We build robot cells that load lathes, and our own crew keeps them running. We need a pneumatic three-jaw centric gripper for round work, 1,500 a year.

1. The jaws move together, 6 mm each. At 6 bar each closes with 250 N, with 20 mm fingers. Bare jaws open or close within 0.04 s.
2. The work weighs up to 2.9 kg and is mostly gripped from outside. If the air fails, the gripper must keep holding it.
3. Fingers are up to 85 mm long and put up to 200 N on each jaw at the tip.
4. Air is filtered, 4 to 6.5 bar, from our 5/2 valves, through two M5 ports in the side. Some stations feed it through the adapter instead; we drill those adapters to your hole positions.
5. The body is 64 mm across, to match our adapters. These take three M5 cap screws from the front on a 56 mm circle, and two opposite 4 mm pins on the same circle, each 30° from a screw. A central recess in the adapter, 44 mm wide and 18 mm deep, is free.
6. At most 48 mm stands in front of the adapter. Without fingers, the open jaws stay within a 90 mm circle. Mass is at most 600 g.
7. Our fingers have two M4 screws at 13 mm pitch and, midway, a 5 mm cross key centred on a 4 mm pin.
8. Two 4 mm inductive switches report open and closed.
9. Our pusher star can be added: three guides in 7.7 mm bores, 15 mm deep, on a 35 mm circle between the jaws.
10. The hall is dry, with some dust: IP40. Plan for five million cycles. Fitters change worn parts at the bench with hand tools.

You have machining, sheet metal, casting, moulding and printing within reach, and the usual suppliers for heat treatment, coatings, springs, seals and standard parts.

# The design

Depths count back from the jaw face, with the jaws closed. Sizes are in mm.

## What the loads ask for

- **Grip:** 3 × 250 = 750 N in all. With friction 0.15 at the fingers that holds 112 N, against 28 N of weight.
- **Tilting:** the fingertip is 85 in front of the jaw face and the middle of the jaw's guide 9.3 behind it. 200 N × 94.3 = 18.9 N·m on each jaw.
- **Air failure:** something other than air must close the jaws, yet 4 bar must still open them.

## One piston, one wedge, three jaws

A round piston on the axis moves a three-armed wedge. Each arm ends in a slanted T-shaped hook that pushes its jaw out and pulls it in. Moving forward opens the jaws. A spring pushes the piston back.

| Choice | Taken | Alternative, and why it loses |
|---|---|---|
| Jaw drive | Flat sliding hooks | Bell cranks: an 8 mm arm swings 44° for 6 mm of stroke, touches along a line and needs three pivots |
| Hook angle to the axis | 38°, piston stroke 7.78 | 30°: wedge and piston each need 2.75 more travel, so 48.7 stands in front of the adapter. 40°: 244 N a jaw, about 2 % short. 50°: about 149 N a jaw |
| Cylinder | Bored in the housing, 45 | A liner with a 1.5 wall leaves 42: about 235 N a jaw |
| Spring | One, reaching into a cup behind the mounting face | Kept between cylinder floor and cover: 14.1 of room, while six coils are 20.4 solid |
| Housing | Aluminium, about 161 g | Steel: about 449 g, which takes the gripper to 818 g |

## Force through a 38° hook

The bolt holes begin 25.25 from the axis, so a 45 bore leaves a wall of 2.75. At 6 bar the full bore gives 954 N forward. The ring round the 14 rod gives 862 N back.

With friction 0.17, a hook and its guide pass on cot(38° + 9.6°) − 0.17 = 0.74 of the piston's force. I allow 70 N for seal drag.

- Closed: (862 + 284 − 70) × 0.74 / 3 = 265 N a jaw.
- Open: (862 + 442 − 70) × 0.74 / 3 = 304 N a jaw.

If one jaw meets the work first, about 1,130 N pushes the rod sideways. Its main guide land is 14 × 9.6, so the mean pressure is 8.4 MPa. The hooks sit ahead of that land, so its front edge carries more.

## A spring that must not go solid

The wire is 3.4 and the spring 29 outside, with four active coils of six and ground ends. Its rate is 81,500 × 3.4⁴ / (8 × 25.6³ × 4) = 20.3 N/mm. It is 47.5 free, 33.5 fitted and 25.7 at full opening, which gives 284 to 442 N. Solid is 20.4, so the piston reaches its stop with the coils apart.

At 4 bar the piston has 636 − 442 − 70 = 124 N left at full opening. The corrected shear stress is then about 870 MPa in 1,790 MPa wire, so I have the spring shot-peened and preset.

The spring sits in a hat-shaped piston. The hat runs into the cover's cup, 43 across and 16 long, which uses the adapter's recess.

## Long fingers on a short guide

The jaw's flange is 16.74 wide and 7.94 thick, in a slot of 16.8 × 8. It guides on all four sides. At full opening about 20 of its length is still in the body. The 18.9 N·m then makes a pair of forces near 1.4 kN, and about 46 MPa at the end of the slot's shoulders. Hardened steel on hard-anodised 7075 carries that.

Friction is the limit. By my estimate, fingers over 50 can lock the jaws and need 6 bar to let go. A longer guide would help, but the 64 body limits its length.

## Getting air past the piston

The closing port leads through a 2.5 drilling into the front corner of the cylinder. At full opening the piston's seal groove stops 0.5 behind that mouth.

The piston covers the place of the opening port. Its air therefore goes back through a 2.5 duct, then inward through a 3 wide channel in gasket and cover. Both ducts continue to the mounting face, 26 from the axis, for feeding through the adapter. Seen from the front, the closing duct is 15° anticlockwise, and the opening duct 15° clockwise, of the M5 screw that stands 90° from both pins. Screws plug them otherwise.

X-rings seal piston and rod, and an O-ring shuts the way past the central screw.

## Telling open from closed

Two switches stand 28 from the axis, under two of the jaws. Each of those jaws carries the same small cam, one turned end for end. One covers its switch in the last 2.5 of opening, the other in the last 2.5 of closing. The jaw without a switch carries a third cam, only to fill its groove: left open, the groove of the closed jaw reaches about 2 over the wedge's room and lets a 1 mm wire in. The cables leave through slots in housing and cover, with an M3 hole beside each for a clip.

## Pieces and how they are made

At 1,500 a year I cut everything but the spring from bar and sheet; tooling for castings or forgings would still leave all the fits to machine.

| Piece | Material | Process and what it asks |
|---|---|---|
| Housing | 7075-T6 | Turned, milled, hard anodised; cylinder and rod bore fine-bored in one chucking |
| Base jaw, 3 | 16MnCr5 | Milled, case-hardened, ground; relief between neck and flange |
| Wedge | 16MnCr5 | Turned, milled, case-hardened, ground; relief behind the head |
| Piston | 7075-T6 | Turned, seat milled, anodised |
| Rear cover | C45 | Turned, drilled, milled, blackened |
| Front plate | DC01, 2 thick | Laser-cut, countersunk |
| Switch cam, 3 | 11SMnPb30 | Milled from flat bar |
| Gasket | Cork-filled NBR | Cut with a steel-rule die |
| Spring | Spring steel | Coiled, ends ground, peened |

Bought: seals, pins and screws. Two piloted check valves, two O-rings 5 × 1 and two short M5 plugs are bought too and come loose in the box; the model leaves them out.

The cover would be about 90 g lighter in aluminium. The mass target allows steel, which keeps its 1.5 floor stiff and gives the plugs' short threads more strength.

## Assembly and service

1. Press in the pins, lock the cams and fit the rod seal.
2. Start the jaws in their slots and lower the wedge from the front. Push each jaw over a hook, then press the wedge home.
3. Screw on the front plate.
4. From the rear, put in spring and piston. Grippers for inside work get no spring and are marked so. The M6 × 30 screw bites at least 5 while the spring is free, and draws the piston the last 14.
5. Fit gasket, cover and plugs.

Spring and piston seal come out from the rear with hex keys. The rod seal also needs the wedge out.

## Check against the brief

| Need | Verdict |
|---|---|
| 6 mm a jaw | Met: the hooks' play takes about 0.05, and 0.1 more piston stroke gives back 0.08 |
| 250 N a jaw at 6 bar | Not shown: 265 N at the closed end, where the force is least, is only 6 % over on a guessed friction. It also leaves out what the guide loses to the tilt of 20 mm fingers, 250 × 29.3 = 7.3 N·m. That loss must be worked out with the coat's measured friction; if under 250 N is left, the coat must be slicker or the piston larger |
| 0.04 s | To be tested; I estimate 0.03 opening and 0.02 closing |
| 2.9 kg on air | Met from outside even at 4 bar: 0.15 × 0.74 × (575 + 284 − 70) = 88 N against 28 N at rest, which leaves room for the tilt of 20 mm fingers. From inside, at 4 bar and full opening, the spring would leave only 0.15 × 0.74 × 124 = 14 N. Grippers for inside work are therefore built without it, and meet the need: 0.15 × 0.74 × (636 − 70) = 63 N. They close with only (862 − 70) × 0.74 / 3 = 195 N a jaw at 6 bar, which misses the 250 N for outside work |
| Hold without air | Missed near the closed end with plain fingers: the spring leaves (284 − 70) × 0.74 = 158 N, good for 2.4 kg. Shaped fingers, or gripping further open, cover 2.9 kg. Work gripped from inside is let go. Two piloted check valves therefore come with each gripper, one for each air line, to be fitted right at the gripper, where they trap the pressure. Where the adapter feeds the air, they go into the adapter's inlets. Each has a bleed, to be opened before bench work. Holding time and jaw speed with them are still to be tested |
| 85 mm fingers, 200 N | Strength met; release missed below 6 bar for fingers over 50. The jaws need a low-friction coat, tested with 85 mm fingers at 4 bar. Since less friction can let more than 200 N reach these tips, their closing air must be regulated down |
| 4 to 6.5 bar, M5 ports, feed through the adapter | Met; 124 N left at 4 bar with bare jaws. For feeding through the adapter, two O-rings 5 × 1 and two short M5 plugs for the side ports come in the box. Each ring needs a seat in the adapter, round the air hole, 7 across and 0.75 deep; that leaves 0.5 to the central recess |
| Adapter | Met: body 64, three 5.5 holes and two opposite 4 pins on a 56 circle, each pin 30° from a screw; the cup has 0.5 a side and 2 in depth |
| 48 in front, 90 circle | Met: 43.2, and 78 over the open jaws' corners |
| 600 g | Met: 530 g, which leaves 35 g for each of the two check valves |
| Fingers, switches, star | All fit: two M4 at 13 pitch, a 5 key groove centred on a 4 pin, 4.1 bores for the switches, and star bores 7.7 across and 15 deep on a 35 circle; the switching points are to be tested, as the steel jaw's groove leaves only 2 beside each switch |
| IP40 | Met: with a cam in every jaw's groove, the gap left there is only 0.3, too small for a 1 mm wire. The jaws have no wipers, so fine dust can still get in |
| Five million cycles | To be tested: spring, slots, rod guide and the jaws' coat |
| Bench service | Met with hand tools for jaws, seals and spring; worn slots or a worn cylinder mean a new housing |

Other trade-offs: the jaws keep 0.035 of play, because they are not fitted by hand. Heavy fingers need throttled air, since the piston meets hard stops and its floor is only 2.2 thick; from what finger mass on is still to be calculated.

The jaws' coat is still to be found, and the model below doesn't have it. The release waits for that coat, for the grip with 20 mm fingers and the finger mass to be settled, and for the tests of the check valves, as work can fall if these don't hold.

design.py (build123d, millimetres) builds the pieces and their assembly, and ends with product, the parts list, where each made piece names the folder of its shop programs. Its other words: bodies: what moves as one, the first standing still; joins: how the copies of a body hold; joints: a tree, each at 0 in the pose drawn; stops: copies that meet at the end of a range; loops: pins that close a linkage; springs: their two ends; order: each copy with the way it comes from, and how far; show: about six seconds of the product at work; stands: false if it is held, hung or bolted down; mounted: what a wall, door or bench holds; along: threaded on before the wire is fixed; part_of: the larger machine; yearly: how many are made in a year; spec: the ratings, loads, sizes and flows of such a product; aside: pushed off its place meanwhile; drives: what moves each axis; tools: tool points with their payload.

FILE: design.py
"""Pneumatic three-jaw centric gripper, size 64: 6 mm stroke a jaw, opened by air, closed by air and spring.

The main pieces have z along the gripper's axis, with the jaw face at z = 0 and the jaws closed; depths count back from that face.
"""
from math import cos, pi, radians, sin, sqrt, tan

from build123d import *


JAW_ANGLES = (90, 210, 330)
BOLT_ANGLES = tuple(a - 60 for a in JAW_ANGLES)
STROKE = 6
SPARE_STROKE = 0.08  # the hooks' play takes 0.05 of it
HOOK_ANGLE = 38  # of the wedge's hooks to the axis
PISTON_STROKE = (STROKE + SPARE_STROKE) / tan(radians(HOOK_ANGLE))
PITCH = {2: 0.4, 2.5: 0.45, 3: 0.5, 4: 0.7, 5: 0.8, 6: 1}  # ISO 261 coarse
TAP_DRILL = {2: 1.6, 2.5: 2.05, 3: 2.5, 4: 3.3, 5: 4.2, 6: 5}
DRILL_POINT = 140
PLAY = 0.06  # off the jaws and the rod; the housing's hard coat takes 0.025 and leaves 0.035
HOOK_PLAY = 0.04  # off the hooks, ground steel on ground steel
PIN_D, PIN_DRILL, PIN_PRESS_D, PIN_CHAMFER = 4, 3.8, 3.98, 0.4  # ISO 2338 and ISO 8734 pins, m6
EDGE, LEAD_CHAMFER = 0.2, 0.3

# Housing, outside
BODY_D, BODY_H, RIM_CHAMFER = 64, 36.6, 0.5
FACET_R, FACET_ANGLE, FACET_CHAMFER = 21.5, 33, 0.3
BOLT_R, BOLT_D, POCKET_W, POCKET_DEPTH, POCKET_FILLET = 28, 5.5, 10, 17, 0.5  # for ISO 4762 M5
STAR_R, STAR_D, STAR_CHAMFER = 17.5, 7.7, 0.2  # guide bores of the optional pusher star
STAR_DEPTH = 15
LOCK_D, LOCK_DEPTH, LOCK_FLOOR, LOCK_M, LOCK_CHAMFER = 6, 5, 17.5, 3, 0.4  # locking thread of each star bore
LOCK_SIDE, LOCK_ALONG = STAR_R * sin(radians(60)), STAR_R * cos(radians(60))
NECK_W, TEE_W, TEE_TOP, TEE_FLOOR, MOUTH_CHAMFER = 10, 16.8, 5.3, 13.3, 0.3
GREASE_D, GREASE_DEPTH = 3, 10.5  # channel in one flank of each T-slot
GREASE_END = 24

# Housing, inside
WELL_D, WELL_DEPTH, WELL_ARM_W, WELL_ARM_R = 14.5, 16.3, 8.4, 15.5  # room for the wedge
ROD_BORE, ROD_GROOVE_D, ROD_GROOVE_W, ROD_SEAL_DEPTH = 14, 17, 2.1, 27.2
GUIDE_D, GUIDE_END, GUIDE_CHAMFER = 21, 29.5, 0.8  # a boss on the bore's floor guides the rod, carries its seal and centres the spring
BORE_D, BORE_FLOOR, BORE_FILLET = 45, 19, 0.5
LEAD_IN, LEAD_ANGLE = 1.2, 20  # where a seal is pushed on or in
LEAD_RISE = LEAD_IN * tan(radians(LEAD_ANGLE))
GASKET_GAP, GASKET_ROOM = 1.15, 0.25  # depth of the gasket's recess, and room beside it; outside it the cover lies on metal, under every screw and bolt
GASKET_SEAT = BODY_H - GASKET_GAP

# Air: ISO 16030 M5 ports, to close and to open
CLOSE_PORT, OPEN_PORT = (45, 20.3), (15, 30.5)  # angle, depth
PORT_M, PORT_SPOT_D, PORT_SPOT_R = 5, 8.8, 31
PORT_THREAD, PORT_DRILL, PORT_WAY_D, PORT_WAY_DEPTH, PORT_WAY_PAST = 4.5, 6.2, 2.5, 19.6, 1.5
DUCT_R, DUCT_D = 26, 2.5  # to the direct ports in the mounting face
DUCT_ANGLES = (CLOSE_PORT[0], OPEN_PORT[0])
PLUG_L = 4  # a short plate screw with a sealing coat; its head seats in the cover, and its tip stays clear of the duct
CHANNEL_W, CHANNEL_DEPTH, CHANNEL_END = 3, 0.8, DUCT_R  # in cover and gasket, from right under the opening duct to the cup

# Seats for two 4 mm inductive switches, which the user fits
SWITCH_ANGLES = (JAW_ANGLES[0], JAW_ANGLES[2])
CABLE_SLOT_W, CABLE_SLOT_DEPTH, CABLE_NOTCH_W = 6.6, 26.8, 5.3
SWITCH_R, SWITCH_D, CABLE_SLOT_R = 28, 4.1, 28.9
CLAMP_D, CLAMP_DEPTH = 4.8, 20.5
FEATHER_D, FEATHER_SIDE = 3, 10.8  # blunts the knife edge where the clamp's counterbore runs out
CLAMP_FLOOR, CLAMP_M, CLAMP_L = 6, 3, 4
CLIP_M, CLIP_SIDE, CLIP_DEPTH = 3, 8, 21
CLIP_THREAD, CLIP_DRILL = 4.5, 5.5
CLIP_MOUTH = sqrt((BODY_D / 2) ** 2 - CLIP_SIDE**2)

# Rear cover and gasket
GASKET_T, GASKET_BORE, GASKET_WEB, GASKET_FILLET = 1.5, 46, 1.5, 1  # squeezed 23 %, it fills 78 % of its recess
FLANGE_T, CUP_D, CUP_H = 4.6, 43, 16
CUP_BORE, CUP_FLOOR_T, CUP_CHAMFER, SPIGOT_D, SPIGOT_H = 37, 1.5, 0.3, 44.9, 3.5
MOUNT_DEPTH = BODY_H + FLANGE_T
SCREW_R, SCREW_M, SCREW_L, SCREW_HOLE, SCREW_HEAD_D, SCREW_SINK = 27.5, 3, 10, 3.4, 6.72, 0.1  # ISO 10642
SCREW_THREAD, SCREW_DRILL = 7, 8.5
SCREW_ANGLES = tuple((BOLT_ANGLES[0] + a) % 360 for a in (30, 76, 104, 140, 180, -140, -104, -76, -30))
DOWEL_ANGLES, DOWEL_L, DOWEL_IN, DOWEL_HOLE = (120, 300), 16, 7, 4.2  # they locate the housing on the adapter and pass clear through the cover

# Base jaw, x outward
JAW_END, JAW_NECK_W, JAW_FACE, JAW_CHAMFER = 32, 9.7, 1.3, 0.4
JAW_W = TEE_W - PLAY  # the flange guides on all four sides
JAW_STEP, JAW_TOP = 11.7, 0.2  # the raised inner end runs under the front plate
JAW_TIP, JAW_TIP_CHAMFER = 4.8, 0.8
UNDERCUT_H, UNDERCUT_DEPTH, UNDERCUT_LIFT = 0.8, 0.25, 0.12  # grinding relief between neck and flange
KEY_R, KEY_W, KEY_DEPTH = 21.5, 5, 3.8  # cross groove for the finger's key
FINGER_M, FINGER_PITCH, FINGER_MOUTH = 4, 13, 0.15
SIDE_CHAMFER_FROM = 1.5  # the chamfers along the finger face begin this far from the step
FINGER_THREAD, FINGER_DRILL = 5.5, 6.6
FINGER_R = (KEY_R - FINGER_PITCH / 2, KEY_R + FINGER_PITCH / 2)
JAW_PIN_TOP = 2.5
JAW_PIN_L = 6
DOVETAIL_W, DOVETAIL_ROOF, DOVETAIL_ANGLE, DOVETAIL_CHAMFER = 12, 9.9, 60, 0.8
DOVETAIL_END, DOVETAIL_CORNER = 15.5, 4  # at the roof

# Switch cam
TONGUE_W, TONGUE_T = 10, 1.4
CAM_L, CAM_BLOCK_L, TONGUE_L, CAM_W, CAM_T, CAM_LIFT = 12.5, 5, 2.5, 11.4, 3, 0.1
CAM_M, CAM_SCREW_L = 2, 3  # in the floor of the outer finger thread, where a key reaches it from the front at any opening
CAM_SET_IN = 1.5  # the second and third cams stand this far inside their jaws' ends
CAM_ANGLES = (*SWITCH_ANGLES, JAW_ANGLES[1])  # the third cam has no switch and only fills its jaw's groove, against dust

# Wedge: the hooks' sizes count square to their slope
HOOK_R = 4.4  # the slope meets the jaw face at this radius
HOOK_W, HOOK_T, WEB_W, THROAT_W, LIP_T, HOOK_ROOM = 7, 2.7, 3, 3.5, 2.2, 0.3
HEAD_TOP, HEAD_H, HEAD_D, HEAD_FILLET, HEAD_RUNOUT = 8, 8, 33, 3.5, 0.3
HEAD_END = HEAD_TOP + HEAD_H
TOE_CHAMFER, HEEL_H, HEEL_ANGLE, LIP_BLUNT = 1.5, 0.9, 30, 0.4  # lead-ins: the toe finds the jaw's slot, the heel's ramp catches its lips
HEEL_R = HOOK_R + (HEAD_END - HEEL_H) * tan(radians(HOOK_ANGLE)) - HOOK_T / cos(radians(HOOK_ANGLE))
LIP_TIP = (JAW_TIP - HOOK_R + HOOK_T * cos(radians(HOOK_ANGLE))) / sin(radians(HOOK_ANGLE))  # along the slope
ROD_END, RELIEF_W, RELIEF_D = 44, 0.8, 13.3
TIE_M, TIE_L, TIE_THREAD, TIE_DRILL = 6, 30, 28.5, 30.5  # ISO 4762 piston screw, long enough to bite while the spring is still free

# Piston and spring
PISTON_D, PISTON_GROOVE_D, PISTON_GROOVE_W, PISTON_CHAMFER = 44.8, 40.5, 3.1, 0.4  # it runs clear of the bore, carried by the rod
PISTON_FRONT, PISTON_REAR = BORE_FLOOR + PISTON_STROKE, BODY_H - SPIGOT_H
PISTON_SEAL_DEPTH = 30.7  # at full opening the seal stays behind the mouth of the closing air way
LAND_D, LAND_H, HAT_D, HAT_END = 36, 0.5, 35, 54.7
BOSS_D, BOSS_TOP, TIE_HOLE, TIE_BORE, TIE_SEAT = 19, 37.8, 6.6, 11, 47
HUB_GROOVE_D, HUB_GROOVE_W, HUB_SEAL_DEPTH, HUB_CORD = 16.3, 2, 40.4, 1.5  # an O-ring on the rod shuts the way past the piston screw
SPRING_WIRE, SPRING_D, SPRING_COILS, SPRING_FREE, SPRING_FITTED = 3.4, 29, 4, 47.5, 33.5  # ends closed and ground
SPRING_SEAT_D, SPRING_SEAT, SPRING_LEAD = 30, BORE_FLOOR + SPRING_FITTED, 1.5  # the pocket in the piston, and the taper at its mouth
BOSS_FILLET, SEAT_FILLET = 1, 0.5  # at the pocket's floor, which carries the piston's force to the rod
PISTON_CORD, ROD_CORD = 2.62, 1.78  # AS568 X-rings 129 and 015

# Front plate
PLATE_D, PLATE_FLAT, PLATE_T, PLATE_CHAMFER, PLATE_SPOT_D, PLATE_SPOT_DEPTH = 26, 11, 2, 0.3, 7, 0.1
PLATE_SCREW_R, PLATE_M, PLATE_HEAD_D, PLATE_KEY, PLATE_SINK = 9.5, 2.5, 4.7, 1.5, 0.1  # DIN 7991
PLATE_SCREW_L, PLATE_HOLE, PLATE_THREAD, PLATE_DRILL = 6, 2.7, 6.3, 7.3

PAST = 40  # a cut that runs right out of the piece
FROM_BELOW, FROM_ABOVE = (Align.CENTER, Align.CENTER, Align.MIN), (Align.CENTER, Align.CENTER, Align.MAX)


def polar(r, angle, z=0):
    return Vector(r * cos(radians(angle)), r * sin(radians(angle)), z)


def point_length(d):
    return d / 2 / tan(radians(DRILL_POINT / 2))


def side_plane(angle, out, depth, side=0):
    """Looks outward at this angle; its x runs anticlockwise round the body and its y toward the jaw face."""
    return Plane(polar(out, angle, -depth) + polar(side, angle + 90), x_dir=polar(1, angle + 90), z_dir=polar(1, angle))


def facet_plane(angle):
    return Plane(polar(FACET_R, angle), x_dir=polar(1, angle + 90), z_dir=polar(cos(radians(FACET_ANGLE)), angle, sin(radians(FACET_ANGLE))))


def hook_plane(angle=0):
    """Square to a hook's slope: x across the jaw, y out of the hook's back."""
    return Plane(polar(HOOK_R, angle), x_dir=polar(1, angle + 90), z_dir=polar(sin(radians(HOOK_ANGLE)), angle, -cos(radians(HOOK_ANGLE))))


def half_section(points):
    """The (radius, z) outline of a turned shape."""
    with BuildSketch(Plane.XZ) as section:
        with BuildLine():
            Polyline(*points, close=True)
        make_face()
    return section.sketch


def drilled(*steps, mouth=EDGE, above=0, flat=False):
    """The room of a hole below z = 0: (diameter, depth) steps, a countersunk mouth and the drill's point."""
    r = steps[0][0] / 2
    points, top = [(0, above), (r + mouth + above, above)], mouth
    for d, depth in steps:
        points += [(d / 2, -top), (d / 2, -depth)]
        top = depth
    points.append((0, -top - (0 if flat else point_length(steps[-1][0]))))
    with BuildPart() as hole:
        revolve(half_section(list(dict.fromkeys(points))), Axis.Z)
    return hole.part


def tapped(m, thread, drill, **more):
    return drilled((m, thread), (TAP_DRILL[m], drill), **more)


def open_slot(r, width):
    """A slot along x that is round about radius r and open at the rim."""
    with BuildSketch() as slot:
        with Locations((r + PAST / 2, 0)):
            SlotCenterToCenter(PAST, width)
    return slot.sketch


def off_axis(point, axis):
    return (point - axis.position).cross(axis.direction).length


def facet_edges(part, angle):
    """The edges of one facet round its bolt pocket, and round the counterbore that scoops it."""
    plane, lock = facet_plane(angle), side_plane(angle - 60, LOCK_FLOOR, LOCK_DEPTH, LOCK_SIDE)
    facet = part.faces().filter_by(lambda f: f.geom_type == GeomType.PLANE and f.normal_at().dot(plane.z_dir) > 0.9999).sort_by(SortBy.AREA)[-1]
    on_facet = [(edge, plane.to_local_coords(edge @ 0.5)) for edge in facet.edges()]
    pocket = [edge for edge, p in on_facet if abs(p.X) < POCKET_W / 2 + 0.01 and p.Y < -0.5]
    scoop = [edge for edge in facet.edges() if off_axis(edge @ 0.5, Axis(lock.origin, lock.z_dir)) < LOCK_D / 2 + 0.01]
    return pocket, scoop


def bolt_pocket():
    with BuildPart() as pocket:
        extrude(Pos(0, 0, -POCKET_DEPTH) * open_slot(BOLT_R, POCKET_W), PAST)
        fillet(pocket.edges().group_by(Axis.Z)[0], POCKET_FILLET)
    return pocket.part


def gasket_outline(room=0):
    """A disc with an ear round each air duct."""
    with BuildSketch() as outline:
        Circle(GASKET_BORE / 2 + GASKET_WEB + room)
        for a in DUCT_ANGLES:
            with Locations(polar(DUCT_R / 2, a)):
                SlotCenterToCenter(DUCT_R, CHANNEL_W + 2 * (GASKET_WEB + room), rotation=a)
        fillet(outline.vertices().filter_by(lambda v: abs(Vector(v).length - GASKET_BORE / 2 - GASKET_WEB - room) < 0.01 and v.Y > 0.01), GASKET_FILLET - room)
    return outline.sketch


def make_housing():
    pocket, recess = bolt_pocket(), gasket_outline(GASKET_ROOM)
    with BuildPart() as housing:
        # Round body with three facets
        Cylinder(BODY_D / 2, BODY_H, align=FROM_ABOVE, rotation=(0, 0, JAW_ANGLES[0]))
        for a in BOLT_ANGLES:
            split(bisect_by=facet_plane(a), keep=Keep.BOTTOM)
        chamfer(housing.edges().filter_by(lambda e: e.geom_type != GeomType.LINE and e.center().Z > -BODY_H / 2), RIM_CHAMFER)
        chamfer(housing.edges().sort_by(Axis.Z)[0], EDGE)

        # Bolt pockets, and the counterbores of the star's locking threads
        for a in BOLT_ANGLES:
            add(Rot(0, 0, a) * pocket, mode=Mode.SUBTRACT)
        for a in JAW_ANGLES:
            with Locations(side_plane(a, LOCK_FLOOR, LOCK_DEPTH, LOCK_SIDE)):
                Cylinder(LOCK_D / 2, PAST, align=FROM_BELOW, rotation=(0, 0, 45), mode=Mode.SUBTRACT)
        for a in BOLT_ANGLES:
            chamfer(facet_edges(housing.part, a)[0], FACET_CHAMFER)
            chamfer(facet_edges(housing.part, a)[1], LOCK_CHAMFER)

        # The wedge's well, the rod's guide with its seal groove, the cylinder bore and the gasket's recess
        groove_front, groove_rear = -ROD_SEAL_DEPTH + ROD_GROOVE_W / 2, -ROD_SEAL_DEPTH - ROD_GROOVE_W / 2
        revolve(half_section([
            (0, 0), (WELL_D / 2, 0), (WELL_D / 2, -WELL_DEPTH), (ROD_BORE / 2, -WELL_DEPTH - (WELL_D - ROD_BORE) / 2),
            (ROD_BORE / 2, groove_front), (ROD_GROOVE_D / 2, groove_front), (ROD_GROOVE_D / 2, groove_rear), (ROD_BORE / 2, groove_rear),
            (ROD_BORE / 2, -GUIDE_END + LEAD_CHAMFER), (ROD_BORE / 2 + LEAD_CHAMFER, -GUIDE_END),
            (GUIDE_D / 2 - GUIDE_CHAMFER, -GUIDE_END), (GUIDE_D / 2, -GUIDE_END + GUIDE_CHAMFER), (GUIDE_D / 2, -BORE_FLOOR),
            (BORE_D / 2, -BORE_FLOOR), (BORE_D / 2, -GASKET_SEAT + LEAD_IN), (BORE_D / 2 + LEAD_RISE, -GASKET_SEAT), (0, -GASKET_SEAT),
        ]), Axis.Z, mode=Mode.SUBTRACT)
        fillet(housing.edges().filter_by(GeomType.CIRCLE).filter_by_position(Axis.Z, -BORE_FLOOR - 0.01, -BORE_FLOOR + 0.01), BORE_FILLET)
        extrude(Pos(0, 0, -GASKET_SEAT) * recess, PAST, dir=(0, 0, -1), mode=Mode.SUBTRACT)

        # T-slots
        for a in JAW_ANGLES:
            with BuildSketch(side_plane(a, 0, 0)):
                with Locations((0, -TEE_TOP)):
                    Rectangle(NECK_W, PAST, align=(Align.CENTER, Align.MIN))
                    Rectangle(TEE_W, TEE_FLOOR - TEE_TOP, align=(Align.CENTER, Align.MAX))
                Polygon((-NECK_W / 2, -EDGE), (NECK_W / 2, -EDGE), (NECK_W / 2 + EDGE, 0), (-NECK_W / 2 - EDGE, 0), align=None)
            extrude(amount=PAST, mode=Mode.SUBTRACT)
            with BuildSketch(Plane.XY.offset(-WELL_DEPTH)):
                with Locations(polar(WELL_ARM_R / 2, a)):
                    SlotCenterToCenter(WELL_ARM_R, WELL_ARM_W, rotation=a)
            extrude(amount=PAST, mode=Mode.SUBTRACT)
            with Locations(side_plane(a, GREASE_END, GREASE_DEPTH, TEE_W / 2)):
                Cylinder(GREASE_D / 2, PAST, align=FROM_BELOW, rotation=(0, 0, 180), mode=Mode.SUBTRACT)
        chamfer(housing.edges().filter_by(GeomType.CIRCLE).filter_by_position(Axis.Z, -TEE_FLOOR - 0.01, -TEE_FLOOR + 0.01)
                .filter_by(lambda e: abs(e.radius - BODY_D / 2) < 0.01), MOUTH_CHAMFER)

        # Holes from the front
        for a in BOLT_ANGLES:
            with Locations(polar(BOLT_R, a, -POCKET_DEPTH)):
                add(drilled((BOLT_D, BODY_H)), mode=Mode.SUBTRACT)
            with Locations(polar(STAR_R, a)):
                add(drilled((STAR_D, STAR_DEPTH), mouth=STAR_CHAMFER), mode=Mode.SUBTRACT)
            with Locations(polar(PLATE_SCREW_R, a)):
                add(tapped(PLATE_M, PLATE_THREAD, PLATE_DRILL, mouth=0), mode=Mode.SUBTRACT)

        # Holes from the side
        for a in JAW_ANGLES:
            with Locations(side_plane(a, LOCK_FLOOR, LOCK_DEPTH, LOCK_SIDE)):
                Cylinder(LOCK_M / 2, LOCK_FLOOR - LOCK_ALONG, align=FROM_ABOVE, mode=Mode.SUBTRACT)
        for a in SWITCH_ANGLES:
            with Locations(side_plane(a - 90, CLAMP_FLOOR, CLAMP_DEPTH, SWITCH_R)):
                Cylinder(CLAMP_D / 2, PAST, align=FROM_BELOW, mode=Mode.SUBTRACT)
                Cylinder(CLAMP_M / 2, CLAMP_FLOOR, align=FROM_ABOVE, mode=Mode.SUBTRACT)
            with Locations(side_plane(a, SWITCH_R + CLAMP_D / 4, CLAMP_DEPTH, -FEATHER_SIDE)):
                Cylinder(FEATHER_D / 2, PAST, align=FROM_BELOW, mode=Mode.SUBTRACT)
            with Locations(side_plane(a, CLIP_MOUTH, CLIP_DEPTH, CLIP_SIDE)):
                add(tapped(CLIP_M, CLIP_THREAD, CLIP_DRILL, above=1), mode=Mode.SUBTRACT)
        for a, depth in (CLOSE_PORT, OPEN_PORT):
            with Locations(side_plane(a, PORT_SPOT_R, depth)):
                Cylinder(PORT_SPOT_D / 2, PAST, align=FROM_BELOW, mode=Mode.SUBTRACT)
                add(tapped(PORT_M, PORT_THREAD, PORT_DRILL, mouth=0, flat=True), mode=Mode.SUBTRACT)
        with Locations(side_plane(CLOSE_PORT[0], PORT_SPOT_R, PORT_WAY_DEPTH)):
            add(drilled((PORT_WAY_D, PORT_SPOT_R - BORE_D / 2 + PORT_WAY_PAST), mouth=0), mode=Mode.SUBTRACT)

        # Holes and slots from the rear
        rear = lambda r, a: Plane(polar(r, a, -BODY_H), z_dir=(0, 0, -1))
        with Locations(*[rear(SCREW_R, a) for a in SCREW_ANGLES]):
            add(tapped(SCREW_M, SCREW_THREAD, SCREW_DRILL, mouth=0), mode=Mode.SUBTRACT)
        with Locations(*[rear(BOLT_R, a) for a in DOWEL_ANGLES]):
            add(drilled((PIN_PRESS_D, DOWEL_IN), (PIN_DRILL, DOWEL_IN + 1), mouth=LEAD_CHAMFER), mode=Mode.SUBTRACT)
        for a, depth in (CLOSE_PORT, OPEN_PORT):
            with Locations(rear(DUCT_R, a)):
                add(drilled((DUCT_D, BODY_H - depth), mouth=0), mode=Mode.SUBTRACT)
        for a in SWITCH_ANGLES:
            extrude(Pos(0, 0, -CABLE_SLOT_DEPTH) * Rot(0, 0, a) * open_slot(CABLE_SLOT_R, CABLE_SLOT_W), -PAST, mode=Mode.SUBTRACT)
            with Locations(rear(SWITCH_R, a)):
                Cylinder(SWITCH_D / 2, BODY_H - TEE_FLOOR, align=FROM_ABOVE, mode=Mode.SUBTRACT)
    return housing.part


def dovetail_half(depth):
    """Half the dovetail's width at this depth."""
    return DOVETAIL_W / 2 - (depth - DOVETAIL_ROOF) / tan(radians(DOVETAIL_ANGLE))


def make_base_jaw():
    neck, flange_top, sole = JAW_NECK_W / 2, -TEE_TOP - PLAY / 2, -TEE_FLOOR + PLAY / 2
    with BuildPart() as jaw:
        # T-section
        with BuildSketch(Plane.YZ.offset(JAW_TIP)) as section:
            with Locations((0, sole)):
                Rectangle(JAW_W, flange_top - sole, align=(Align.CENTER, Align.MIN))
                Rectangle(2 * neck, -JAW_TOP - sole, align=(Align.CENTER, Align.MIN))
            chamfer(section.vertices().filter_by(lambda v: abs(v.X) > JAW_W / 2 - 0.01), LEAD_CHAMFER)
            with Locations((neck, flange_top + UNDERCUT_LIFT), (-neck, flange_top + UNDERCUT_LIFT)):
                Rectangle(2 * UNDERCUT_DEPTH, UNDERCUT_H, align=(Align.CENTER, Align.MIN), mode=Mode.SUBTRACT)
        extrude(amount=JAW_END - JAW_TIP)
        with BuildSketch():
            with Locations((JAW_TIP, JAW_W / 2), (JAW_TIP, -JAW_W / 2)):
                RegularPolygon(JAW_TIP_CHAMFER, 4)
        extrude(amount=-PAST, mode=Mode.SUBTRACT)

        # Finger face with its cross groove
        inner, outer, face, floor, c = KEY_R - KEY_W / 2, KEY_R + KEY_W / 2, -JAW_FACE, -JAW_FACE - KEY_DEPTH, JAW_CHAMFER
        with BuildSketch(Plane.XZ):
            Polygon((JAW_STEP - c, 0), (JAW_STEP - c, -JAW_TOP), (JAW_STEP, -JAW_TOP - c), (JAW_STEP, face), (inner - c, face), (inner, face - c), (inner, floor),
                    (outer, floor), (outer, face - c), (outer + c, face), (JAW_END - c, face), (JAW_END, face - c), (JAW_END, 0), align=None)
        extrude(amount=JAW_W, both=True, mode=Mode.SUBTRACT)
        for side in (1, -1):
            with BuildSketch(Plane.YZ.offset(JAW_STEP + SIDE_CHAMFER_FROM)):
                with Locations((side * neck, face)):
                    RegularPolygon(c, 4)
            extrude(amount=PAST, mode=Mode.SUBTRACT)
        with Locations(*[(r, 0, face) for r in FINGER_R]):
            add(tapped(FINGER_M, FINGER_THREAD, FINGER_DRILL, mouth=FINGER_MOUTH), mode=Mode.SUBTRACT)
        with Locations((KEY_R, 0, floor)):
            add(drilled((PIN_PRESS_D, DOVETAIL_ROOF + floor), mouth=EDGE, flat=True), mode=Mode.SUBTRACT)

        # Slanted T-slot for the hook
        with BuildSketch(hook_plane()):
            Rectangle(HOOK_W + HOOK_ROOM, HOOK_T, align=(Align.CENTER, Align.MAX))
            Rectangle(THROAT_W, PAST, align=(Align.CENTER, Align.MAX))
            with Locations((0, -HOOK_T - LIP_T)):
                Rectangle(PAST, PAST, align=(Align.CENTER, Align.MAX))
        extrude(amount=PAST, both=True, mode=Mode.SUBTRACT)
        with BuildSketch(hook_plane().offset(LIP_TIP + LIP_BLUNT)):
            with Locations((0, -HOOK_T)):
                Rectangle(PAST, PAST, align=(Align.CENTER, Align.MAX))
        extrude(amount=-PAST, mode=Mode.SUBTRACT)

        # Dovetail for a switch cam, with round corners at its inner end, and the thread of the cam's screw
        with BuildSketch(Plane.XY.offset(-DOVETAIL_ROOF)):
            with Locations((DOVETAIL_END, 0)):
                RectangleRounded(PAST, DOVETAIL_W, DOVETAIL_CORNER, align=(Align.MIN, Align.CENTER))
        extrude(amount=TEE_FLOOR - DOVETAIL_ROOF, dir=(0, 0, -1), taper=90 - DOVETAIL_ANGLE, mode=Mode.SUBTRACT)
        with Locations((FINGER_R[1], 0)):
            Hole(CAM_M / 2)
        mouth = jaw.edges().group_by(Axis.X)[-1].filter_by(lambda e: abs(e.center().Y) < DOVETAIL_W / 2 and sole < e.center().Z < -DOVETAIL_ROOF - 0.01)
        chamfer(mouth, DOVETAIL_CHAMFER)
    return jaw.part


def make_switch_cam():
    """A dovetail strip along +x, with the block that the switch sees at x = 0 and a narrow tongue at its other end; z = 0 faces the dovetail's roof."""
    top, lean = DOVETAIL_ROOF + CAM_LIFT, tan(radians(90 - DOVETAIL_ANGLE))
    with BuildPart() as cam:
        for length, half, thick in ((CAM_BLOCK_L, dovetail_half(top), CAM_T), (CAM_L - TONGUE_L, dovetail_half(top), TONGUE_T), (CAM_L, TONGUE_W / 2, TONGUE_T)):
            with BuildSketch(Plane.YZ):
                Polygon((-half, 0), (thick * lean - half, -thick), (half - thick * lean, -thick), (half, 0), align=None)
                Rectangle(CAM_W, PAST, mode=Mode.INTERSECT)
            extrude(amount=length)
    return cam.part


def make_wedge():
    rod, head_end = (ROD_BORE - PLAY) / 2, -HEAD_END
    with BuildPart() as wedge:
        # Turned blank: head, grinding relief, rod and the seal's lead-in
        revolve(half_section([
            (0, -HEAD_TOP), (HEAD_D / 2, -HEAD_TOP), (HEAD_D / 2, head_end), (RELIEF_D / 2, head_end), (RELIEF_D / 2, head_end - RELIEF_W),
            (rod, head_end - RELIEF_W), (rod, -ROD_END + LEAD_IN), (rod - LEAD_RISE, -ROD_END), (0, -ROD_END),
        ]), Axis.Z)

        # Three arms
        with BuildSketch(Plane.XY.offset(head_end - HEAD_RUNOUT)) as gaps:
            Circle(HEAD_D)
            with PolarLocations(PAST / 2, len(JAW_ANGLES), JAW_ANGLES[0]):
                Rectangle(PAST, HOOK_W, mode=Mode.SUBTRACT)
            fillet(gaps.vertices().sort_by_distance((0, 0, 0))[:len(JAW_ANGLES)], HEAD_FILLET)
        extrude(amount=PAST, mode=Mode.SUBTRACT)

        # A hook on each arm: its slanted back and the two grooves for the jaw's lips
        for a in JAW_ANGLES:
            with BuildSketch(hook_plane(a)):
                with Locations((0, -HOOK_PLAY / 2)):
                    Rectangle(2 * HOOK_W, HEAD_H, align=(Align.CENTER, Align.MIN))
                with Locations(*[(side * (WEB_W + HOOK_W) / 2, -HOOK_T + HOOK_PLAY / 2) for side in (1, -1)]):
                    Rectangle(HOOK_W, LIP_T + HOOK_ROOM, align=(Align.CENTER, Align.MAX))
            extrude(amount=PAST, mode=Mode.SUBTRACT)

        # Lead-ins: a chamfer on both corners of each toe, and a vee across each heel
        vee = HEEL_H / tan(radians(HEEL_ANGLE))
        for a in JAW_ANGLES:
            with BuildSketch(Plane.XY.rotated((0, 0, a))):
                with Locations((HEAD_D / 2, HOOK_W / 2), (HEAD_D / 2, -HOOK_W / 2)):
                    RegularPolygon(TOE_CHAMFER, 4)
            extrude(amount=-PAST, mode=Mode.SUBTRACT)
            with BuildSketch(Plane.XZ.rotated((0, 0, a))):
                Polygon((HEEL_R - vee, head_end), (HEEL_R + vee, head_end), (HEEL_R, head_end + HEEL_H), align=None)
            extrude(amount=HOOK_W, both=True, mode=Mode.SUBTRACT)

        with Locations(Plane((0, 0, -ROD_END), z_dir=(0, 0, -1))):
            add(tapped(TIE_M, TIE_THREAD, TIE_DRILL, mouth=LEAD_CHAMFER), mode=Mode.SUBTRACT)
    return wedge.part


def make_piston():
    r, c, front, rear = PISTON_D / 2, PISTON_CHAMFER, -PISTON_FRONT, -PISTON_REAR
    groove_front, groove_rear = -PISTON_SEAL_DEPTH + PISTON_GROOVE_W / 2, -PISTON_SEAL_DEPTH - PISTON_GROOVE_W / 2
    hub_front, hub_rear = -HUB_SEAL_DEPTH + HUB_GROOVE_W / 2, -HUB_SEAL_DEPTH - HUB_GROOVE_W / 2
    pocket, seat = SPRING_SEAT_D / 2, -SPRING_SEAT
    with BuildPart() as piston:
        revolve(half_section([
            # stop land, disc with the seal groove, and the hat that takes the spring
            (pocket + c, front), (LAND_D / 2, front), (LAND_D / 2, front - LAND_H), (r - c, front - LAND_H), (r, front - LAND_H - c),
            (r, groove_front), (PISTON_GROOVE_D / 2, groove_front), (PISTON_GROOVE_D / 2, groove_rear), (r, groove_rear), (r, rear + c), (r - c, rear),
            (HAT_D / 2, rear), (HAT_D / 2, -HAT_END + c), (HAT_D / 2 - c, -HAT_END),
            # screw seat, pilot for the rod with its O-ring groove, and the spring's seat round its boss
            (TIE_BORE / 2, -HAT_END), (TIE_BORE / 2, -TIE_SEAT), (TIE_HOLE / 2, -TIE_SEAT), (TIE_HOLE / 2, -ROD_END),
            (ROD_BORE / 2, -ROD_END), (ROD_BORE / 2, hub_rear), (HUB_GROOVE_D / 2, hub_rear), (HUB_GROOVE_D / 2, hub_front), (ROD_BORE / 2, hub_front),
            (ROD_BORE / 2, -BOSS_TOP - c), (ROD_BORE / 2 + c, -BOSS_TOP), (BOSS_D / 2, -BOSS_TOP), (BOSS_D / 2, seat), (pocket, seat), (pocket, front - SPRING_LEAD),
        ]), Axis.Z)
        for end, radius in ((0, BOSS_FILLET), (-1, SEAT_FILLET)):
            corners = piston.edges().filter_by(GeomType.CIRCLE).filter_by_position(Axis.Z, seat - 0.01, seat + 0.01)
            fillet(corners.sort_by(SortBy.RADIUS)[end], radius)
    return piston.part


def air_channel(end):
    with BuildSketch() as channel:
        with Locations(polar(end / 2, OPEN_PORT[0])):
            SlotCenterToCenter(end, CHANNEL_W, rotation=OPEN_PORT[0])
    return channel.sketch


def make_rear_cover():
    front, mount, end, c = -BODY_H, -MOUNT_DEPTH, -MOUNT_DEPTH - CUP_H, CUP_CHAMFER
    spigot = front + SPIGOT_H
    with BuildPart() as cover:
        revolve(half_section([
            (0, end + CUP_FLOOR_T), (CUP_BORE / 2, end + CUP_FLOOR_T), (CUP_BORE / 2, spigot - c), (CUP_BORE / 2 + c, spigot),
            (SPIGOT_D / 2 - c, spigot), (SPIGOT_D / 2, spigot - c), (SPIGOT_D / 2, front), (BODY_D / 2 - EDGE, front), (BODY_D / 2, front - EDGE),
            (BODY_D / 2, mount + EDGE), (BODY_D / 2 - EDGE, mount), (CUP_D / 2, mount), (CUP_D / 2, end + c), (CUP_D / 2 - c, end), (0, end),
        ]), Axis.Z)
        rear = lambda r, a: Plane(polar(r, a, mount), z_dir=(0, 0, -1))
        with Locations(*[rear(SCREW_R, a) for a in SCREW_ANGLES]):
            add(drilled((SCREW_HOLE, FLANGE_T), mouth=(SCREW_HEAD_D - SCREW_HOLE) / 2 + SCREW_SINK, flat=True), mode=Mode.SUBTRACT)
        for r, angles, d in ((BOLT_R, BOLT_ANGLES, BOLT_D), (BOLT_R, DOWEL_ANGLES, DOWEL_HOLE)):
            with Locations(*[rear(r, a) for a in angles]):
                add(drilled((d, FLANGE_T), flat=True), mode=Mode.SUBTRACT)
        with Locations(*[rear(DUCT_R, a) for a in DUCT_ANGLES]):
            add(drilled((PLATE_M, FLANGE_T), mouth=(PLATE_HEAD_D - PLATE_M) / 2 + PLATE_SINK, flat=True), mode=Mode.SUBTRACT)
        for a in SWITCH_ANGLES:
            extrude(Rot(0, 0, a) * open_slot(SWITCH_R, CABLE_NOTCH_W), -2 * PAST, mode=Mode.SUBTRACT)

        # Air channel from the opening duct through the spigot
        extrude(Pos(0, 0, front - CHANNEL_DEPTH) * air_channel(CHANNEL_END), PAST, mode=Mode.SUBTRACT)
    return cover.part


def make_gasket():
    outline, channel = gasket_outline(), air_channel(DUCT_R)
    with BuildPart() as gasket:
        with BuildSketch():
            add(outline)
            Circle(GASKET_BORE / 2, mode=Mode.SUBTRACT)
            add(channel, mode=Mode.SUBTRACT)
            with Locations(polar(DUCT_R, CLOSE_PORT[0])):
                Circle(CHANNEL_W / 2, mode=Mode.SUBTRACT)
        extrude(amount=GASKET_T)
    return gasket.part


def make_front_plate():
    with BuildPart() as plate:
        with BuildSketch():
            Circle(PLATE_D / 2)
            RegularPolygon(PLATE_FLAT, len(JAW_ANGLES), major_radius=False, rotation=BOLT_ANGLES[0], mode=Mode.INTERSECT)
        extrude(amount=PLATE_T)
        chamfer(plate.edges().group_by(Axis.Z)[-1], PLATE_CHAMFER)
        with Locations(*[polar(PLATE_SCREW_R, a, PLATE_T) for a in BOLT_ANGLES]):
            add(drilled((PLATE_HOLE, PLATE_T), mouth=(PLATE_HEAD_D - PLATE_HOLE) / 2 + PLATE_SINK, flat=True), mode=Mode.SUBTRACT)
        with Locations((0, 0, PLATE_T)):
            Hole(PLATE_SPOT_D / 2, PLATE_SPOT_DEPTH)
    return plate.part


def make_spring():
    with BuildPart() as spring:
        Cylinder(SPRING_D / 2, SPRING_FITTED, align=FROM_BELOW)
        Hole(SPRING_D / 2 - SPRING_WIRE)
    return spring.part


def x_ring(mean_d, cord):
    """Four lobes with hollow flanks between them."""
    lobe = cord / 5
    with BuildPart() as ring:
        with BuildSketch(Plane.XZ) as section:
            with Locations((mean_d / 2, 0)):
                Rectangle(cord - 2 * lobe, cord - 2 * lobe)
                with GridLocations(cord - 2 * lobe, cord - 2 * lobe, 2, 2):
                    Circle(lobe)
            fillet(section.vertices().filter_by(lambda v: min(abs(v.X - mean_d / 2), abs(v.Y)) < lobe), lobe / 2)
        revolve(axis=Axis.Z)
    return ring.part


def make_piston_seal():
    return x_ring((BORE_D + PISTON_GROOVE_D) / 2, PISTON_CORD)


def make_rod_seal():
    return x_ring((ROD_BORE - PLAY + ROD_GROOVE_D) / 2, ROD_CORD)


def make_hub_seal():
    with BuildPart() as ring:
        Torus((ROD_BORE + HUB_CORD) / 2, HUB_CORD / 2)
    return ring.part


def socket_screw(m, length, head, key, socket):
    """head: its (radius, z) outline from the top down to the shank."""
    tip, top = m / 10, head[0][1]
    with BuildPart() as screw:
        revolve(half_section([(0, top), *head, (m / 2, -length + tip), (m / 2 - tip, -length), (0, -length)]), Axis.Z)
        with BuildSketch(Plane.XY.offset(top)):
            RegularPolygon(key / 2, 6, major_radius=False)
        extrude(amount=-socket, mode=Mode.SUBTRACT)
    return screw.part


def countersunk_screw(m, length, head_d, key, socket):
    return socket_screw(m, length, [(head_d / 2, 0), (m / 2, -(head_d - m) / 2)], key, socket)


def set_screw(m, length, key):
    return socket_screw(m, length, [(m / 2, 0)], key, length * 0.4)


def make_plate_screw():
    return countersunk_screw(PLATE_M, PLATE_SCREW_L, PLATE_HEAD_D, PLATE_KEY, 1.1)


def make_cover_screw():
    return countersunk_screw(SCREW_M, SCREW_L, SCREW_HEAD_D, 2, 1.3)


def make_piston_screw():
    return socket_screw(TIE_M, TIE_L, [(4.5, 6), (5, 5.4), (5, 0), (TIE_M / 2, 0)], 5, 3.3)


def make_port_plug():
    return countersunk_screw(PLATE_M, PLUG_L, PLATE_HEAD_D, PLATE_KEY, 1.1)


def make_clamp_screw():
    return set_screw(CLAMP_M, CLAMP_L, 1.5)


def make_cam_screw():
    return set_screw(CAM_M, CAM_SCREW_L, 0.9)


def dowel(length):
    with BuildPart() as pin:
        Cylinder(PIN_D / 2, length, align=FROM_BELOW)
        chamfer(pin.edges().filter_by(GeomType.CIRCLE), PIN_CHAMFER)
    return pin.part


def make_jaw_pin():
    return dowel(JAW_PIN_L)


def make_locating_pin():
    return dowel(DOWEL_L)


LYING = Pos(0, 0, BODY_D / 2) * Rot(90, 0, 0)
FLIP = Rot(180, 0, 0)


def place(r=0, angle=0, z=0):
    return LYING * Rot(0, 0, angle) * Pos(r, 0, z)


def point(r=0, angle=0, z=0):
    return [round(v, 4) for v in place(r, angle, z).position]


def way(r=0, angle=0, z=0):
    return [round(v, 6) for v in place(r, angle, z).position - LYING.position]

# The first cam's block comes over its switch in the last 2.5 mm of opening; the second, turned end for end, over its own in the last 2.5 mm of closing
CAMS = [place(JAW_END - CAM_L, CAM_ANGLES[0], -DOVETAIL_ROOF - CAM_LIFT),
        *[place(JAW_END - CAM_SET_IN, a, -DOVETAIL_ROOF - CAM_LIFT) * Rot(0, 0, 180) for a in CAM_ANGLES[1:]]]

if __name__ == "__main__":
    base_jaw, jaw_pin, switch_cam, cam_screw = make_base_jaw(), make_jaw_pin(), make_switch_cam(), make_cam_screw()
    plate_screw, cover_screw, locating_pin = make_plate_screw(), make_cover_screw(), make_locating_pin()
    port_plug, clamp_screw = make_port_plug(), make_clamp_screw()
    assembly = Compound(children=[
        place() * make_housing(),  # Housing-1
        *[place(0, a) * base_jaw for a in JAW_ANGLES],  # Base jaw
        *[place(KEY_R, a, -JAW_PIN_TOP - JAW_PIN_L) * jaw_pin for a in JAW_ANGLES],  # Jaw pin
        *[at * switch_cam for at in CAMS],  # Switch cam
        *[place(FINGER_R[1], a, CAM_SCREW_L - DOVETAIL_ROOF - CAM_LIFT) * cam_screw for a in CAM_ANGLES],  # Cam screw
        place() * make_wedge(),  # Wedge-1
        place(z=-ROD_SEAL_DEPTH) * make_rod_seal(),  # Rod seal-1
        place(z=-SPRING_SEAT) * make_spring(),  # Spring-1
        place() * make_piston(),  # Piston-1
        place(z=-PISTON_SEAL_DEPTH) * make_piston_seal(),  # Piston seal-1
        place(z=-HUB_SEAL_DEPTH) * make_hub_seal(),  # Hub seal-1
        place(z=-TIE_SEAT) * FLIP * make_piston_screw(),  # Piston screw-1
        *[place(BOLT_R, a, -BODY_H + DOWEL_IN - DOWEL_L) * locating_pin for a in DOWEL_ANGLES],  # Locating pin
        place(z=-GASKET_SEAT - (GASKET_GAP + GASKET_T) / 2) * make_gasket(),  # Gasket-1
        place() * make_rear_cover(),  # Rear cover-1
        *[place(SCREW_R, a, -MOUNT_DEPTH + SCREW_SINK) * FLIP * cover_screw for a in SCREW_ANGLES],  # Cover screw
        *[place(DUCT_R, a, -MOUNT_DEPTH + PLATE_SINK) * FLIP * port_plug for a in DUCT_ANGLES],  # Port plug
        *[LYING * side_plane(a - 90, SWITCH_D / 2 + CLAMP_L, CLAMP_DEPTH, SWITCH_R).location * clamp_screw for a in SWITCH_ANGLES],  # Switch screw
        place() * make_front_plate(),  # Front plate-1
        *[place(PLATE_SCREW_R, a, PLATE_T - PLATE_SINK) * plate_screw for a in BOLT_ANGLES],  # Plate screw
    ])

# At 6 bar the air gives 954 N forward on the full bore and 862 N back on the ring round the rod; the spring adds 284 to 442 N back, and the seals take 70 N.
BAR, MOST_BAR, OPEN_SECONDS = 6, 6.5, 0.04
FINGER_L = 85  # the longest allowed; friction in the guide leaves 200 N at its tip at most, and fingers over 50 need 6 bar to let go
BORE_AREA = pi / 4 * BORE_D**2
RING_AREA = BORE_AREA - pi / 4 * ROD_BORE**2
FORWARD, BACK = way(z=1), way(z=-1)
JAWS = range(1, len(JAW_ANGLES) + 1)
CAM_JAWS = [JAW_ANGLES.index(a) + 1 for a in CAM_ANGLES]


def copies(name, count):
    return [f"{name}-{k + 1}" for k in range(count)]


def din_7991(length, grade):
    return {"bought": f"countersunk socket screw DIN 7991 M{PLATE_M} x {length}, {grade}", "material": "stainless steel 304", "finish": "stainless steel",
            "threads": [{"male": True, "d": PLATE_M, "pitch": PITCH[PLATE_M], "from": [0, 0, -(PLATE_HEAD_D - PLATE_M) / 2], "to": [0, 0, -length]}]}


def jaw_steps(k):
    """A jaw takes its pin and its cam before it goes into the housing."""
    cam = CAM_JAWS.index(k) + 1
    return [{"put": [f"Base jaw-{k}"]}, {"put": [f"Jaw pin-{k}"], "from": FORWARD, "travel": 10},
            {"put": [f"Switch cam-{cam}"], "from": way(1, JAW_ANGLES[k - 1]), "travel": 20}, {"put": [f"Cam screw-{cam}"], "from": FORWARD, "travel": 12}]


product = {
    "name": "Pneumatic three-jaw centric gripper, size 64, spring closing",
    "yearly": 1500,
    "part_of": "handling robot",
    "stands": False,
    "mounted": ["Rear cover-1"],  # it lies on the adapter; the user's three M5 bolts clamp it there through the housing
    "pieces": {
        "Housing": {"folder": "housing", "material": "aluminium 7075-T6", "finish": "#b5b07e anodised aluminium"},
        "Base jaw": {"folder": "base_jaw", "material": "case-hardening steel 16MnCr5", "finish": "blackened steel"},
        "Switch cam": {"folder": "switch_cam", "material": "free-cutting steel 11SMnPb30", "finish": "blackened steel"},
        "Wedge": {"folder": "wedge", "material": "case-hardening steel 16MnCr5", "finish": "steel"},
        "Piston": {"folder": "piston", "material": "aluminium 7075-T6", "finish": "anodised aluminium"},
        "Spring": {"folder": "spring", "material": "spring steel", "finish": "blackened steel"},
        "Rear cover": {"folder": "rear_cover", "material": "steel C45", "finish": "blackened steel"},
        "Gasket": {"folder": "gasket", "material": "rubber NBR", "finish": "black rubber"},  # cork-filled nitrile sheet
        "Front plate": {"folder": "front_plate", "material": "steel DC01", "finish": "blackened steel"},
        "Piston seal": {"bought": "X-ring seal 39.34 x 2.62, NBR 70", "material": "rubber NBR", "finish": "black rubber"},
        "Rod seal": {"bought": "X-ring seal 14 x 1.78, NBR 70", "material": "rubber NBR", "finish": "black rubber"},
        "Hub seal": {"bought": f"ORING {ROD_BORE}x{HUB_CORD}", "material": "rubber NBR", "finish": "black rubber"},
        "Jaw pin": {"bought": f"ISO2338 {PIN_D}x{JAW_PIN_L}", "finish": "steel"},
        "Locating pin": {"bought": f"hardened dowel pin {PIN_D} m6 x {DOWEL_L}, steel, ISO 8734", "material": "steel", "finish": "steel"},
        "Piston screw": {"bought": f"ISO4762 M{TIE_M}x{TIE_L}", "finish": "blackened steel"},  # class 12.9, tightened to 10 N m
        "Cover screw": {"bought": f"ISO10642 M{SCREW_M}x{SCREW_L}", "finish": "stainless steel"},
        "Port plug": din_7991(PLUG_L, "A2, with sealing coat"),
        "Switch screw": {"bought": f"ISO4026 M{CLAMP_M}x{CLAMP_L}", "finish": "blackened steel"},
        "Cam screw": {"bought": f"ISO4026 M{CAM_M}x{CAM_SCREW_L}", "finish": "blackened steel"},
        "Plate screw": din_7991(PLATE_SCREW_L, "A2"),
    },
    "bodies": {
        "housing": ["Housing-1"],
        "piston": ["Piston-1", "Piston seal-1", "Hub seal-1", "Piston screw-1", "Wedge-1"],
        **{f"jaw {k}": [step["put"][0] for step in jaw_steps(k)] for k in JAWS},
    },
    # Every screw also takes medium thread locker, which keeps the idle switch screws in
    "joins": [
        *[[f"Jaw pin-{k}", f"Base jaw-{k}", "press"] for k in JAWS],
        *[[pin, "Housing-1", "press"] for pin in copies("Locating pin", len(DOWEL_ANGLES))],
    ],
    "joints": [
        {"name": "stroke", "type": "slide", "on": "housing", "moves": "piston", "at": point(z=-PISTON_SEAL_DEPTH), "axis": FORWARD, "range": [0, PISTON_STROKE]},
        *[{"name": f"jaw {k}", "type": "slide", "on": "housing", "moves": f"jaw {k}", "at": point(KEY_R, a, -(TEE_TOP + TEE_FLOOR) / 2), "axis": way(1, a), "range": [0, STROKE + SPARE_STROKE]}
          for k, a in zip(JAWS, JAW_ANGLES)],
    ],
    # Each loop is a T-shaped hook that slides flat in its slanted slot, not a pin
    "loops": [{"between": [f"jaw {k}", "piston"], "type": "slot", "at": point(HOOK_R + (HEAD_TOP + HEAD_H / 2) * tan(radians(HOOK_ANGLE)), a, -HEAD_TOP - HEAD_H / 2), "axis": way(1, a + 90),
               "along": way(sin(radians(HOOK_ANGLE)), a, -cos(radians(HOOK_ANGLE)))} for k, a in zip(JAWS, JAW_ANGLES)],
    "stops": [{"joint": "stroke", "at": 0, "between": ["Piston-1", "Rear cover-1"]}, {"joint": "stroke", "at": PISTON_STROKE, "between": ["Piston-1", "Housing-1"]}],
    "springs": [{"copy": "Spring-1", "from": ["housing", point(z=-BORE_FLOOR)], "to": ["piston", point(z=-SPRING_SEAT)]}],
    # Supply: filtered air at 4 to 6.5 bar from an outside 5/2 valve, to the two M5 ports; no electric part is fitted. Venting both ports lets the spring close the jaws.
    "drives": [{"joint": "stroke", "by": ["Housing-1", "Piston-1"], "rated": round(RING_AREA * BAR / 10), "peak": round(RING_AREA * MOST_BAR / 10), "speed": round(PISTON_STROKE / OPEN_SECONDS)}],
    "tools": [{"on": "Housing-1", "at": point(z=20), "payload_kg": 2.9}],  # the work is held on the axis by the user's fingers on the three jaws
    "order": [
        {"put": ["Housing-1"]},
        {"put": copies("Locating pin", len(DOWEL_ANGLES)), "from": BACK, "travel": 15},
        *[{"put": [f"Switch screw-{k + 1}"], "from": way(1, a - 90), "travel": 25} for k, a in enumerate(SWITCH_ANGLES)],
        {"put": ["Rod seal-1"], "from": BACK, "travel": 25},
        *[step for k, a in zip(JAWS, JAW_ANGLES) for step in ({"group": f"jaw {k}", "steps": jaw_steps(k)}, {"put": [f"@jaw {k}"], "from": way(1, a), "travel": 32})],
        # The jaws stand drawn out while the wedge goes down and is held 11.5 short of its place. Each jaw in turn is pushed in over a toe until it stops on the hook's back.
        {"put": ["Wedge-1"], "from": FORWARD, "travel": 45,
         "aside": {step["put"][0]: way(HEAD_D / 2 - JAW_TIP + 1, a) for k, a in zip(JAWS, JAW_ANGLES) for step in jaw_steps(k)}},
        {"put": ["Front plate-1"], "from": FORWARD, "travel": 10},
        {"put": copies("Plate screw", len(BOLT_ANGLES)), "from": FORWARD, "travel": 12},
        {"put": ["Spring-1"], "from": BACK, "travel": 30},
        {"group": "piston", "steps": [{"put": ["Piston-1"]}, {"put": ["Piston seal-1"], "from": FORWARD, "travel": 10}, {"put": ["Hub seal-1"], "from": FORWARD, "travel": 15}]},
        # The housing's boss centres the free spring, and the spring the piston. The screw bites 5 mm or more, with the front plate backing the wedge, and draws the piston the last 14 mm
        {"put": ["@piston"], "from": BACK, "travel": 30},
        {"put": ["Piston screw-1"], "from": BACK, "travel": 40},
        {"put": ["Gasket-1"], "from": BACK, "travel": 22},
        {"put": ["Rear cover-1"], "from": BACK, "travel": 25},
        {"put": copies("Cover screw", len(SCREW_ANGLES)), "from": BACK, "travel": 30},
        {"put": copies("Port plug", len(DUCT_ANGLES)), "from": BACK, "travel": 22},
    ],
    "show": [
        {"move": {"stroke": PISTON_STROKE * share}, "seconds": seconds}
        for share, seconds in ((1, 1.2), (1 / 3, 1), (1 / 3, 0.8), (1, 1), (0, 1), (1, 0.5), (0, 0.5))
    ],
    "spec": {
        "grams": 530,
        "size": [BODY_D, None, None],
        "ip": 40,
        "mates": [["Housing-1", f"PCD {2 * BOLT_R}"], ["Housing-1", f"M{PORT_M}"], ["Base jaw-1", f"M{FINGER_M}"]],
        "work": [{"drive": "stroke", "by": "fluid", "out": "jaw 1", "travel": STROKE, "newtons": 250, "rated": round(BORE_AREA * BAR / 10)}],
        "loads": [{"in": "Housing-1", "bar": MOST_BAR}, {"in": "Rear cover-1", "bar": MOST_BAR}, *[{"joint": f"jaw {k}", "newtons": 305} for k in JAWS],
                  *[{"on": f"Base jaw-{k}", "newtons": 200, "way": way(1, a), "at": point(KEY_R, a, FINGER_L)} for k, a in zip(JAWS, JAW_ANGLES)]],
        "flows": [
            {"of": "air", "bar": BAR, "in": point(PORT_SPOT_R - 1, CLOSE_PORT[0], -CLOSE_PORT[1]), "out": point(BORE_D / 2 - 3, CLOSE_PORT[0] + 180, -BORE_FLOOR - PISTON_STROKE / 2), "bore": 1.5},
            {"of": "air", "bar": BAR, "in": point(PORT_SPOT_R - 1, OPEN_PORT[0], -OPEN_PORT[1]), "out": point((HAT_D + CUP_BORE) / 4, OPEN_PORT[0], -BODY_H), "bore": 1.5},
        ],
    },
}
